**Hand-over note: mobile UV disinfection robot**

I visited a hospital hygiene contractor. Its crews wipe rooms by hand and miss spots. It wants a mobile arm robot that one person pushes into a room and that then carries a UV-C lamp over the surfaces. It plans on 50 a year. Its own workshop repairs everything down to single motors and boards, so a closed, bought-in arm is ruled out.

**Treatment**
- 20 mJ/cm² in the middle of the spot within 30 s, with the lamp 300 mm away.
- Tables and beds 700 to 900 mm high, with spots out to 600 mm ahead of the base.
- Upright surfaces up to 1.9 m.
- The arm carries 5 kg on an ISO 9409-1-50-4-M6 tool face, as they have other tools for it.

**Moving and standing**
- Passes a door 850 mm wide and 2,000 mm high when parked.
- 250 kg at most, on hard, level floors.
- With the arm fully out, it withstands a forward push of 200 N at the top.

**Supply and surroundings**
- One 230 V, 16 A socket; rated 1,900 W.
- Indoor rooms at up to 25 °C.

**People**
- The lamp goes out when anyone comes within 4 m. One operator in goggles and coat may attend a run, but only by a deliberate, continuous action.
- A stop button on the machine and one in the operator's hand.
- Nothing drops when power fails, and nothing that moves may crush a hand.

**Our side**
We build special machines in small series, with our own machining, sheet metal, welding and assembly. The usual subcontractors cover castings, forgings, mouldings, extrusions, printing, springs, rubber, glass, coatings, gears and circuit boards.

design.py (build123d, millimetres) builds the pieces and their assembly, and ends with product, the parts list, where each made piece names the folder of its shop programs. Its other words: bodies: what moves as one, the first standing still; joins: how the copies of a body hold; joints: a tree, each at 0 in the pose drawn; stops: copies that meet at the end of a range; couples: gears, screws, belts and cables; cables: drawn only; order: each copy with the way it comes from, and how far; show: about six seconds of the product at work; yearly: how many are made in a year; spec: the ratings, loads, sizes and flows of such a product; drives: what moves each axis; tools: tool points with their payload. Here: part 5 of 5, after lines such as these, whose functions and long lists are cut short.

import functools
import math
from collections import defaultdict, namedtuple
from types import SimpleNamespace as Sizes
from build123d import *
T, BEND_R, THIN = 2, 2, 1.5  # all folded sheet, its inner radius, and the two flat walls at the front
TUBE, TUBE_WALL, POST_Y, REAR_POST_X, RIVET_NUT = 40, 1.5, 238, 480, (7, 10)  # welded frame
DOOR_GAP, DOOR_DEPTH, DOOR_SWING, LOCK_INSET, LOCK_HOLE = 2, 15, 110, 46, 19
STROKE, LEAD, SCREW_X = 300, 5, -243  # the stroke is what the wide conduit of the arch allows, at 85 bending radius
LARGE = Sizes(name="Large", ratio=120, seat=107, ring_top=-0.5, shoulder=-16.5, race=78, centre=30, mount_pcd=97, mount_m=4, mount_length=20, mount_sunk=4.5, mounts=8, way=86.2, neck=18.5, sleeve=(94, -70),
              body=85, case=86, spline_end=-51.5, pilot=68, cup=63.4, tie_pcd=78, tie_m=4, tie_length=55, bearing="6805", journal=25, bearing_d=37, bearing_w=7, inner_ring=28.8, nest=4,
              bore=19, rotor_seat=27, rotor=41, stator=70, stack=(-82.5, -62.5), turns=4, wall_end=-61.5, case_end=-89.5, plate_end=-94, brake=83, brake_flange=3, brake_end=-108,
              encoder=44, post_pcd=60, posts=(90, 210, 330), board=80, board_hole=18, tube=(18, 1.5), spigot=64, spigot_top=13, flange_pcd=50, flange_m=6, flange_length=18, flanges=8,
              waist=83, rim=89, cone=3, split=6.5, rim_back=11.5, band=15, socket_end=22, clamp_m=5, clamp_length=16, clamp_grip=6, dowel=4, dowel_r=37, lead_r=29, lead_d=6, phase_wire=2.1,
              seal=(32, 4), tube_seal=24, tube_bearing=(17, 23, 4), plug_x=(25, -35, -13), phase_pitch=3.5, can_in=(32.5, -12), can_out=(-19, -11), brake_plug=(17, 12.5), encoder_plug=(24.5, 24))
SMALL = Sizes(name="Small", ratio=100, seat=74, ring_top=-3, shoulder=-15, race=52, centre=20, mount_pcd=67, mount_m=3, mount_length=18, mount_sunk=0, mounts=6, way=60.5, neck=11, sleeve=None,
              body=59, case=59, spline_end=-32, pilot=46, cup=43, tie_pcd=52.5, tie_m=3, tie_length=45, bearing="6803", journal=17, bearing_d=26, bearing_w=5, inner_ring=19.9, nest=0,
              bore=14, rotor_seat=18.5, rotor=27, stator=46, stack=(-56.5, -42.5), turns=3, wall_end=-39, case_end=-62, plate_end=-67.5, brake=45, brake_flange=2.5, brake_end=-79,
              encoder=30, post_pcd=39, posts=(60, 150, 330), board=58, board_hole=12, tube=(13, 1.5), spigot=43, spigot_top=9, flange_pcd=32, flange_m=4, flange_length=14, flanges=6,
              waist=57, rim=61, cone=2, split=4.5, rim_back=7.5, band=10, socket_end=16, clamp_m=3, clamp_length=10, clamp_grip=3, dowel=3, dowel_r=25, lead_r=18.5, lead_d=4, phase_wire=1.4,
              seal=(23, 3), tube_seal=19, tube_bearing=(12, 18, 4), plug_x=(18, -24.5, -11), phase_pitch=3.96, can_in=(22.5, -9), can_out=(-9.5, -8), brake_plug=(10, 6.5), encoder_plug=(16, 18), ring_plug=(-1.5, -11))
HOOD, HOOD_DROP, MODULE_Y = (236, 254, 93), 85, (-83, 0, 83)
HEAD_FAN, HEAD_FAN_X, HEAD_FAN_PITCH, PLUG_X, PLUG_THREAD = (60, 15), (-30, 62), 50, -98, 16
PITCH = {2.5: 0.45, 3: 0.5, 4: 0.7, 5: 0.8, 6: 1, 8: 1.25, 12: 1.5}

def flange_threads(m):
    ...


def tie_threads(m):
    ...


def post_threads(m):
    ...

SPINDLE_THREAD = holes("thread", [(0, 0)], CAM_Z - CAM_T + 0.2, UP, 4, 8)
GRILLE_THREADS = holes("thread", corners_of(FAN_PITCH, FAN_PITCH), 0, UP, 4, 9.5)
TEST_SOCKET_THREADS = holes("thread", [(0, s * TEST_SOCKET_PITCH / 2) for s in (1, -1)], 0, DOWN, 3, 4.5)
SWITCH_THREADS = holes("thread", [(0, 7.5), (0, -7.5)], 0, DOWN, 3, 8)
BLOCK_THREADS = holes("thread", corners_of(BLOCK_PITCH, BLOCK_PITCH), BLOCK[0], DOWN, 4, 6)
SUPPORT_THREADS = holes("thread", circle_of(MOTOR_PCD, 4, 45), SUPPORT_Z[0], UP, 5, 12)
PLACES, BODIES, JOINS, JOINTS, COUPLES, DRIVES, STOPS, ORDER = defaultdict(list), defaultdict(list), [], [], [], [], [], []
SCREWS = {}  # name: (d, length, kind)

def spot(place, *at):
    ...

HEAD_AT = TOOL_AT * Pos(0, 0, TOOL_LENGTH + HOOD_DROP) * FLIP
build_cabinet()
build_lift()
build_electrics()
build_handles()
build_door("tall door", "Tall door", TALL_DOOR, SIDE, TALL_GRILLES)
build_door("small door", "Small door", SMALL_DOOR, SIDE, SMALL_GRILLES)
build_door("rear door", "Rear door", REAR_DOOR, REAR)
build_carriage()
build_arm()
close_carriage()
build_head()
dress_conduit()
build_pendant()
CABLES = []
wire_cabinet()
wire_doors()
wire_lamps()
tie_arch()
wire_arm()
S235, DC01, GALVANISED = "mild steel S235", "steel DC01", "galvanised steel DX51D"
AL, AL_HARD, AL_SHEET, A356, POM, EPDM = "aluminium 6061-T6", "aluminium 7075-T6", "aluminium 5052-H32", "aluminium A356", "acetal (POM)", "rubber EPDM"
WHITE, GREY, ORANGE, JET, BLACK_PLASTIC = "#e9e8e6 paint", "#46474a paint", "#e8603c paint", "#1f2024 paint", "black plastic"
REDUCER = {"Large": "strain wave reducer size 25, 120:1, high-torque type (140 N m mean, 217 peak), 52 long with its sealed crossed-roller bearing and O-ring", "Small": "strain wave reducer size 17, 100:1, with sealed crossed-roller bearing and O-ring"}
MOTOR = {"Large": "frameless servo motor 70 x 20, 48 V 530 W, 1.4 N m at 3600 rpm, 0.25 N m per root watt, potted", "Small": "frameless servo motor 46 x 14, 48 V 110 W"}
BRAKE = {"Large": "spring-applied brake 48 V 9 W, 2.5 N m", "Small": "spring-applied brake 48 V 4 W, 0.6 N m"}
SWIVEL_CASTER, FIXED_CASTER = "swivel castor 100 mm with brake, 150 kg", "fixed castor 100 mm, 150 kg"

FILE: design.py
HANDLE, BUTT_HINGE, CAM_LOCK, BAND_CLAMP = "tubular handle 30 mm, holes 470 apart", "butt hinge 48 x 48 with opening stop", "cam lock 19 mm with detent", "worm-drive band clamp 10 mm"
GUIDE, BALL_SCREW = "linear guide size 15, rail with two blocks", "ball screw 16 x 5 with nut and support bracket"
CAMERA = "people-detection camera sensor 24 V 2 W, fisheye 190 degrees, 5 m, with a field that can be trimmed and outputs for one person and for more"
LIFT_MOTOR = "servo motor 60 mm, 230 V 400 W, with brake and absolute encoder"


def made(folder, material, finish, **more):
    return {"folder": folder, "material": material, "finish": finish, **more}


def bought(name, finish, grams, tapped=(), male=None, female=None, **more):
    """tapped: its tapped holes; male and female: (diameter, pitch, end) of a thread along z from 0."""
    threads = [{"male": False, "d": h.d, "pitch": PITCH[h.d], "from": list(h.at), "to": list(Vector(h.at) + Vector(h.along) * h.depth)} for h in tapped]
    threads += [{"male": t is male, "d": t[0], "pitch": t[1], "from": [0, 0, 0], "to": [0, 0, t[2]]} for t in (male, female) if t]
    return {"bought": name, "finish": finish, "grams": grams, **({"threads": threads} if threads else {}), **more}


def bought_screw(d, length, kind):
    if kind == "Set":
        return bought(f"cone point set screw M{d}x{length}, ISO 4027", "blackened steel", round(0.004 * d * d * length, 1), male=(d, PITCH[d], 3 * d / 8 - length))
    return {"bought": f"{'ISO4762' if kind == 'Cap' else 'ISO7380'} M{d}x{length}"}


product = {
    "name": "UV disinfection mobile arm robot",
    "yearly": 50,
    "pieces": {
        "Base plate": made("base_plate", S235, WHITE),
        "Plinth": made("plinth", DC01, WHITE),
        "Door side": made("door_side", DC01, WHITE),
        "Far side": made("far_side", DC01, WHITE),
        "Front wall": made("front_wall", DC01, WHITE),
        "Tall wall": made("tall_wall", DC01, WHITE),
        "Mains wall": made("mains_wall", DC01, WHITE),
        "Rear header": made("rear_header", DC01, WHITE),
        "Step": made("step", DC01, WHITE),
        "Roof": made("roof", DC01, WHITE),
        "Door stop": made("door_stop", DC01, WHITE),
        "Tall door": made("tall_door", DC01, WHITE),
        "Small door": made("small_door", DC01, WHITE),
        "Rear door": made("rear_door", DC01, WHITE),
        "Front step cover": made("front_step_cover", AL_SHEET, WHITE),
        "Rear step cover": made("rear_step_cover", AL_SHEET, WHITE),
        "Carriage hood": made("carriage_hood", AL_SHEET, WHITE),
        "Short post": made("short_post", S235, WHITE),
        "Tall post": made("tall_post", S235, WHITE),
        "Cross rail": made("cross_rail", S235, WHITE),
        "Step rail": made("step_rail", S235, WHITE),
        "Roof rail": made("roof_rail", S235, WHITE),
        "Panel post": made("panel_post", S235, WHITE),
        "Cover bracket": made("cover_bracket", DC01, WHITE),
        "Ballast": made("ballast", S235, WHITE),
        "Pendant holder": made("pendant_holder", AL_SHEET, WHITE),
        "Carriage floor": made("carriage_floor", S235, WHITE),
        "Arm plate": made("arm_plate", S235, WHITE),
        "Gusset": made("gusset", S235, WHITE),
        "Spine stay": made("spine_stay", GALVANISED, "zinc steel"),
        "Column cover": made("column_cover", AL_SHEET, "#b9bcc4 paint"),
        "Column lid": made("column_lid", DC01, "#b9bcc4 paint"),
        "Lift foot": made("lift_foot", S235, "#b9bcc4 paint"),
        "Foot cover": made("foot_cover", AL_SHEET, "aluminium"),
        "Spine": made("spine", S235, "#b9bcc4 paint"),
        "Slide plate": made("slide_plate", S235, "#b9bcc4 paint"),
        "Mast": made("mast", S235, "#b9bcc4 paint"),
        "Mast cap": made("mast_cap", S235, "#b9bcc4 paint"),
        "Stop bar": made("stop_bar", AL, "aluminium"),
        "Stop buffer": made("stop_buffer", EPDM, "black rubber"),
        "Safety bumper": bought("pressure-sensitive safety switch bumper 24 V, cut to shape, self-adhesive (ISO 13856-3)", "#b9bcc4 rubber", 160, material="foam"),
        "Nut block": made("nut_block", AL, "aluminium"),
        "Electrical panel": made("electrical_panel", GALVANISED, "zinc steel"),
        "Arch collar": made("arch_collar", POM, BLACK_PLASTIC),
        "Loop collar": made("loop_collar", POM, BLACK_PLASTIC),
        "Arm base": made("arm_base", AL, GREY),
        "Shoulder link": made("shoulder_link", A356, GREY),
        "Upper arm": made("upper_arm", A356, GREY),
        "Forearm": made("forearm", A356, ORANGE),
        "Wrist link": made("wrist_link", A356, ORANGE),
        "Shoulder cap": made("shoulder_cap", "ABS", GREY),
        "Wrist cap": made("wrist_cap", "ABS", ORANGE),
        "Upper arm cover": made("upper_arm_cover", "ABS", GREY),
        "Forearm cover": made("forearm_cover", "ABS", ORANGE),
        "Shoulder cap gasket": made("shoulder_cap_gasket", EPDM, "black rubber"),
        "Wrist cap gasket": made("wrist_cap_gasket", EPDM, "black rubber"),
        "Upper arm cover gasket": made("upper_arm_cover_gasket", EPDM, "black rubber"),
        "Forearm cover gasket": made("forearm_cover_gasket", EPDM, "black rubber"),
        "Shoulder clamp": made("shoulder_clamp", AL_HARD, "aluminium"),
        "Elbow clamp": made("elbow_clamp", AL_HARD, "aluminium"),
        "Wrist clamp": made("wrist_clamp", AL_HARD, "aluminium"),
        "Trim ring": made("trim_ring", "acrylic", "#e8683f plastic"),
        "Tool flange": made("tool_flange", AL, "anodised aluminium"),
        "Conduit saddle": made("conduit_saddle", POM, BLACK_PLASTIC),
        "Conduit ring": made("conduit_ring", POM, BLACK_PLASTIC),
        "Large motor housing": made("large_motor_housing", AL, "aluminium"),
        "Large end plate": made("large_end_plate", AL, "aluminium"),
        "Large rotor shaft": made("large_rotor_shaft", "steel C45", "steel"),
        "Large output flange": made("large_output_flange", AL_HARD, "aluminium"),
        "Large output tube": made("large_output_tube", "stainless steel 304", "stainless steel"),
        "Large drive board": made("large_drive_board", "FR4", "green plastic"),
        "Large output bearing outer ring": bought(REDUCER["Large"], "steel", 480),
        "Large output bearing inner ring": bought(REDUCER["Large"], "steel", 370, flange_threads(LARGE)),
        "Large circular spline": bought(REDUCER["Large"], "blackened steel", 480, tie_threads(LARGE)),
        "Large flexspline": bought(REDUCER["Large"], "steel", 80),
        "Large wave generator": bought(REDUCER["Large"], "steel", 90),
        "Large stator": bought(MOTOR["Large"], "copper", 330),
        "Large rotor": bought(MOTOR["Large"], "steel", 95),
        "Large brake": bought(BRAKE["Large"], "zinc steel", 400, post_threads(LARGE)),
        "Large brake disc": bought(BRAKE["Large"], "blackened steel", 40),
        "Large motor encoder ring": bought("magnetic encoder ring, incremental", "dark grey plastic", 18),
        "Large output encoder ring": bought("magnetic encoder ring, absolute", "dark grey plastic", 14),
        "Large encoder reader": bought("dual encoder read head 3.3 V in an aluminium carrier", "aluminium", 24),
        "Large wave washer": bought("wave spring washer for a ball bearing, 1.6 free, 40 N at 0.8", "blackened steel", 0.5),
        "Large lead bush": bought("insulating grommet bush, nylon", "white plastic", 0.2),
        "Large bearing outer ring": {"bought": "BEARING 6805"},
        "Large bearing inner ring": {"bought": "BEARING 6805"},
        "Large tube bearing outer ring": bought("thin ball bearing 6703, 17 x 23 x 4, shielded", "steel", 2.5),
        "Large tube bearing inner ring": bought("thin ball bearing 6703, 17 x 23 x 4, shielded", "steel", 1.5),
        "Large shaft seal": bought("radial lip seal 25 x 32 x 4", "black rubber", 1.3, material="rubber NBR"),
        "Large tube seal": bought("radial lip seal 18 x 24 x 3", "black rubber", 0.8, material="rubber NBR"),
        "Small motor housing": made("small_motor_housing", AL, "aluminium"),
        "Small end plate": made("small_end_plate", AL, "aluminium"),
        "Small rotor shaft": made("small_rotor_shaft", "steel C45", "steel"),
        "Small output flange": made("small_output_flange", AL_HARD, "aluminium"),
        "Small output tube": made("small_output_tube", "stainless steel 304", "stainless steel"),
        "Small drive board": made("small_drive_board", "FR4", "green plastic"),
        "Small output bearing outer ring": bought(REDUCER["Small"], "steel", 170),
        "Small output bearing inner ring": bought(REDUCER["Small"], "steel", 125, flange_threads(SMALL)),
        "Small circular spline": bought(REDUCER["Small"], "blackened steel", 85, tie_threads(SMALL)),
        "Small flexspline": bought(REDUCER["Small"], "steel", 20),
        "Small wave generator": bought(REDUCER["Small"], "steel", 35),
        "Small stator": bought(MOTOR["Small"], "copper", 105),
        "Small rotor": bought(MOTOR["Small"], "steel", 30),
        "Small brake": bought(BRAKE["Small"], "zinc steel", 110, post_threads(SMALL)),
        "Small brake disc": bought(BRAKE["Small"], "blackened steel", 15),
        "Small motor encoder ring": bought("magnetic encoder ring, incremental", "dark grey plastic", 8),
        "Small output encoder ring": bought("magnetic encoder ring, absolute", "dark grey plastic", 6),
        "Small encoder reader": bought("dual encoder read head 3.3 V in an aluminium carrier", "aluminium", 11),
        "Small wave washer": bought("wave spring washer for a ball bearing, 1.6 free, 40 N at 0.8", "blackened steel", 0.5),
        "Small lead bush": bought("insulating grommet bush, nylon", "white plastic", 0.2),
        "Small bearing outer ring": {"bought": "BEARING 6803"},
        "Small bearing inner ring": {"bought": "BEARING 6803"},
        "Small tube bearing outer ring": bought("thin ball bearing 6701, 12 x 18 x 4, shielded", "steel", 2),
        "Small tube bearing inner ring": bought("thin ball bearing 6701, 12 x 18 x 4, shielded", "steel", 1),
        "Small shaft seal": bought("radial lip seal 17 x 23 x 3", "black rubber", 0.8, material="rubber NBR"),
        "Small tube seal": bought("radial lip seal 13 x 19 x 3", "black rubber", 0.5, material="rubber NBR"),
        "Adapter": made("adapter", AL, JET),
        "Bridge": made("bridge", AL, JET),
        "Cheek": made("cheek", AL, JET),
        "Lamp hood": made("lamp_hood", AL_SHEET, JET),
        "Bezel": made("bezel", AL_SHEET, JET),
        "Heat sink": made("heat_sink", "aluminium 6063-T6", "anodised aluminium"),
        "LED board": made("led_board", "FR4", "white plastic"),
        "Pendant front": made("pendant_front", "ABS", "#55585a plastic"),
        "Pendant back": made("pendant_back", "ABS", BLACK_PLASTIC),
        "Shoulder band": bought("self-adhesive rubber cover band", "black rubber", 6, material="rubber EPDM"),
        "Elbow band": bought("self-adhesive rubber cover band", "black rubber", 6, material="rubber EPDM"),
        "Wrist band": bought("self-adhesive rubber cover band", "black rubber", 6, material="rubber EPDM"),
        "Light ring": bought("status light ring 48 V 1 W", "#a5e0b0 plastic", 12),
        "Clamp band": bought(BAND_CLAMP, "stainless steel", 22, flexible=True),
        "Clamp worm": bought(BAND_CLAMP, "stainless steel", 9),
        "Conduit stop": bought("two-piece protector ring for corrugated conduit NW36", BLACK_PLASTIC, 11),
        "End sleeve": bought("end sleeve for corrugated conduit NW36, with a gripping insert for three 8 mm leads", "black rubber", 12, material="TPE"),
        "Caster plate": bought(SWIVEL_CASTER, "zinc steel", 260),
        "Caster fork": bought(SWIVEL_CASTER, "zinc steel", 330),
        "Caster wheel": bought(SWIVEL_CASTER, "#55585c rubber", 240),
        "Fixed caster fork": bought(FIXED_CASTER, "zinc steel", 330),
        "Fixed caster wheel": bought(FIXED_CASTER, "#55585c rubber", 240),
        "Hinge jamb leaf": bought(BUTT_HINGE, "#8c8c90 paint", 28),
        "Hinge door leaf": bought(BUTT_HINGE, "#8c8c90 paint", 26),
        "Lock barrel": bought(CAM_LOCK, "chrome", 35, male=(LOCK_HOLE, 1, -DOOR_DEPTH)),
        "Lock spindle": bought(CAM_LOCK, "chrome", 14, SPINDLE_THREAD),
        "Lock cam": bought("locking cam 43 mm with square hole", "zinc steel", 14),
        "Lock nut": bought("lock nut M19 x 1", "zinc steel", 4, female=(LOCK_HOLE, 1, 4)),
        "Grille": bought("louvred exhaust filter 148 x 148 with mat", "#d2d0ca plastic", 150, GRILLE_THREADS),
        "Door fan": bought("fan 120 x 25, 24 V 4 W", BLACK_PLASTIC, 160),
        "Handle end": bought(HANDLE, BLACK_PLASTIC, 90),
        "Handle bar": bought(HANDLE, "aluminium", 190),
        "Temperature display": bought("panel thermometer 48 x 24, 24 V, with mounting clip", BLACK_PLASTIC, 60),
        "Thermostat": bought("thermostat switch 24 V, closes at 35 C", BLACK_PLASTIC, 15, SWITCH_THREADS),
        "Isolator": bought("mains isolator switch 230 V 20 A", "dark grey plastic", 120),
        "Mains inlet": bought("mains inlet IEC C20 230 V 16 A with connector", BLACK_PLASTIC, 70),
        "Mains plug": bought("mains plug CEE 7/7 230 V 16 A", BLACK_PLASTIC, 45),
        "Cable gland": {"bought": "GLAND M12"},
        "Gland nut": bought("lock nut M12 x 1.5", BLACK_PLASTIC, 1, female=(12, 1.5, 5)),
        "Stop button": bought("emergency stop switch, two contacts 24 V", "#c0281e plastic", 40, male=(22, 1, -12)),
        "Power key": bought("lit push switch 24 V", "#58e0b0 plastic", 20, male=(22, 1, -12)),
        "Reset key": bought("lit push switch 24 V, blue", "blue plastic", 20, male=(22, 1, -12)),
        "Enabling switch": bought("three-position enabling switch 24 V, two contacts", BLACK_PLASTIC, 20, male=(22, 1, -12)),
        "Button nut": bought("lock nut M22 x 1", BLACK_PLASTIC, 2, female=(22, 1, 5)),
        "Touch screen": bought("touch screen panel 10 inch 24 V 8 W", "#b4b8ae plastic", 420),
        "Presence sensor": bought(CAMERA, WHITE, 25),
        "Side sensor": bought(CAMERA + ", lens at the side", WHITE, 25),
        "LED supply": bought("constant-current LED power supply 230 V, 1.1 A at up to 54 V, with enable, dimming and thermistor inputs and a fan output", "aluminium", 1400),
        "Logic supply": bought("power supply 230 V to 24 V, 150 W", "aluminium", 1400),
        "Lift driver": bought("servo driver 230 V 400 W with safe stop 1, safe direction and safely limited speed (IEC 61800-5-2)", "dark grey plastic", 1000),
        "Mains filter": bought("mains filter 230 V 16 A", "aluminium", 450),
        "DIN rail": bought("DIN rail 35 x 7.5", "zinc steel", 120),
        "Breaker": bought("residual-current circuit breaker with overcurrent trip 230 V 16 A 30 mA with rail clip", "white plastic", 220),
        "Contactor": bought("contactor 230 V 12 A, 24 V coil with rail clip", "dark grey plastic", 350),
        "Safety relay": bought("two-channel safety relay 24 V with rail clip", "yellow plastic", 200),
        "Lamp relay": bought("two-channel safety relay 24 V with manual reset, start delay and rail clip", "yellow plastic", 200),
        "Bumper relay": bought("safety relay 24 V for a pressure-sensitive bumper, 20 ms, self-resetting, with rail clip", "yellow plastic", 150),
        "Sequence controller": bought("programmable controller 24 V with rail clip", "light grey plastic", 400),

        "Mains terminals": bought("terminal blocks 230 V 20 A with rail clip", "light grey plastic", 150),
        "Control terminals": bought("terminal blocks 24 V 10 A with rail clip", "blue plastic", 200),
        "Arm controller": bought("robot controller 230 V with 48 V 1 kW supply, 30 A peak", "light grey paint", 20000),
        "Lift rail": bought(GUIDE, "steel", 750),
        "Lift block": bought(GUIDE, "steel", 150, BLOCK_THREADS),
        "Ball screw": bought(BALL_SCREW, "steel", 600),
        "Ball nut": bought(BALL_SCREW, "steel", 190),
        "Screw support": bought(BALL_SCREW, "blackened steel", 1300, SUPPORT_THREADS),
        "Coupling": bought("clamp coupling 14 to 10", "aluminium", 50),
        "Lift motor": bought(LIFT_MOTOR, "black paint", 1400),
        "Lift motor shaft": bought(LIFT_MOTOR, "steel", 350),
        "Lamp fan": bought("fan 60 x 15, 24 V 2 W", "#2c2d30 plastic", 35),
        "Lamp plug": bought("circular connector, 6 poles 5 A, socket and screw-locked plug with cable clamp, 100 N", "#8e9096 paint", 60, male=(PLUG_THREAD, 1, -12)),
        "Lamp plug nut": bought("lock nut M16 x 1", "zinc steel", 4, female=(PLUG_THREAD, 1, 4)),
        "Test socket": bought("D-sub socket, 9 poles, with threaded inserts", "zinc steel", 6, TEST_SOCKET_THREADS),
        "Window": bought("fused silica window 176 x 68 x 2", "clear", 53, material="glass"),
        "Fan guard": bought("finger guard 60 mm, wire", "#2c2d30 paint", 7),
        "Thermal pad": bought("thermal pad 0.3 mm, 3 W/mK", "#8f9298 plastic", 11),
        "Earth lug": bought("earth ring lug M4 with toothed lock washer", "brass", 2),
        "Rivet nut": bought("knurled rivet nut M5, flush head", "zinc steel", 2, female=(5, PITCH[5], RIVET_NUT[1])),
        "Earth stud": bought("flanged weld stud M4x8 for earthing", "copper", 1, male=(4, PITCH[4], 8), material=S235),
        "Nut M4": {"bought": "ISO4032 M4"},
        "Clinch nut M3": {"bought": "CLINCH M3"},
        "Clinch nut M4": {"bought": "CLINCH M4"},
        "Clinch nut M6": {"bought": "CLINCH M6"},
        "Foot washer": bought("thick washer DIN 7349 8.4 x 21 x 4, 300 HV", "zinc steel", 9),
        "Diamond pin": bought("diamond locating pin DIN 6321 C, head 6 g6 x 7, shank 4 n6 x 6, hardened and ground", "steel", 2),
        "Dowel 3x10": {"bought": "ISO2338 3x10"},
        "Dowel 4x10": {"bought": "ISO2338 4x10"},
        "Dowel 6x12": {"bought": "ISO2338 6x12"},
        "Dowel 6x20": {"bought": "ISO2338 6x20"},
        **{name: bought_screw(*size) for name, size in SCREWS.items()},
    },
    "bodies": dict(BODIES),
    "joins": JOINS,
    "joints": JOINTS,
    "stops": STOPS,
    "couples": COUPLES,
    "drives": DRIVES,
    # The arm is rated for 5 kg. The head, which is drawn, takes 4.5 of them; the rest is its leads.
    "tools": [{"on": "Bezel-1", "at": spot(HEAD_AT, 0, 0, -HOOD[2] - T), "payload_kg": 0.5}],
    # 230 V 16 A: cord, inlet, isolator, breaker, filter, mains terminals; from these the arm controller (5 A), the lift driver (3 A),
    #   the logic supply and, through the contactor, the three LED supplies.
    # Earth: from the inlet to the galvanised panel, and from a lug of its own there to the cabinet and to each door; the mains leads have their earth cores.
    # 48 V, arm controller, which limits it to 15 A lasting and 30 A for a second: the red pair, through the narrow conduit and then from drive board to drive board; the blue pair is their CAN bus.
    #   The bus has 120 ohms at each end (ISO 11898-2): in the controller, and on the last board, whose solder jumper is bridged.
    #   To the elbow the red pair is 1.5 mm2 with XT30 plugs (15 and 30 A); on to the wrist, which the controller holds to 8 A, 0.75 mm2 with Micro-Fit plugs (8.5 A). One large joint draws 13 A at its
    #   rated torque and full speed, and 0.8 A holding the arm out; the controller slows a move that would ask more than the rail gives.
    #   Each board feeds its own motor (three orange wires; 12 A rated and 17 A peak through an MR30 plug in the large joints, 2.5 and 5 A through a 10 A VH plug in the small), measures its three
    #   currents (93 and 310 counts an ampere) and the rail, and reads its two encoders (blue lead). Behind a 0.5 A fuse it switches its brake (red and black), and the last board the light ring.
    # 1.1 A at 47 V, and 24 V for fans, each LED supply: one grey lead of six cores through the wide conduit and the loop to a lamp plug, and from it to an LED board with its thermistor,
    #   to two fans and to a test socket. The 252 UV-C LEDs take 140 W and give about 3.5 W at 275 nm: 1 mW/cm2 from 300 away, which is 20 mJ/cm2 in 20 s. 42 blue ones burn with them.
    # 24 V 6 A, logic supply: control terminals; from these the sequence controller, the three relays with their sensors, and the door looms (five fans, their thermostat, thermometer).
    # Lift: its driver feeds motor and brake (thick orange lead) and reads the encoder (thin); the sequence controller commands it and the arm controller (grey leads).
    # Stops (red leads): the cabinet's button goes to the safety relay, the pendant's by its lead and the arm controller. The relay opens the arm controller's stop input and the lift driver's,
    #   and cuts the lamps. The drives brake under power; then the brakes fall in, and only then is the torque taken off.
    # Bumper (red leads): it goes to a relay of its own, and this to the lift driver's safe-direction input. The driver brakes under power, backs up 50, and bars only the way down while the bumper is
    #   pressed. In the lowest 120 of the stroke it comes down at 20 mm/s at most: the bumper's 3 to switch, 0.6 in the 30 ms of relay and driver and 0.1 of braking make under 4 of the 15 that it
    #   gives. Should the driver drop its torque instead, the carriage runs 13 in all until the brake bites, 70 ms later at worst.
    # Lamps: the contactor's coil is fed through the safety relay, the lamp relay and an output of the sequence controller in a row; the controller closes it only in a treatment run, never for jogging or
    #   teaching, and times each dose on the supplies' enable inputs (grey leads). Four cameras of 190 degrees overlap all round: on the rear header, past each side of the carriage, and forward from
    #   the arm plate, 1240 and more over the floor. They answer to the shape of a person, not to warmth or movement, and so not to the head. The reset key starts 30 s in which to walk out of their
    #   5 m; then the lamp relay closes if they see nobody, and drops as soon as one does. To attend a run, in goggles and coat, the operator holds the pendant's enabling switch (by its lead, the arm
    #   controller and a red lead to the lamp relay): that bridges only the rear camera's output for one person.
    #   A second person before it, anyone before another camera, or letting go drops the relay. The side cameras' fields are trimmed by 13 degrees along the cabinet, clear of the operator behind it.
    #   The arm needs none of this: it stops on a touch, by its currents.
    "cables": CABLES,
    "order": ORDER,
    "show": [{"light": True, "seconds": 0.5},
             {"move": {"shoulder": -30, "elbow": 15, "wrist 1": -10, "wrist 2": -32}, "seconds": 1.2},
             {"move": {"base": 30, "wrist 2": -60, "tool roll": 30}, "seconds": 1.2},
             {"move": {"base": -30, "wrist 2": 0, "tool roll": -30}, "seconds": 1.4},
             {"move": {"lift": STROKE, "base": 0, "shoulder": 10, "elbow": 55, "wrist 1": -130, "wrist 2": -32, "tool roll": 0}, "seconds": 2},
             {"move": {"lift": 0, "shoulder": 0, "elbow": 0, "wrist 1": 0, "wrist 2": 0}, "seconds": 1.7}],
    "spec": {"grams": 200000, "volts": 230, "watts": 1900},
}
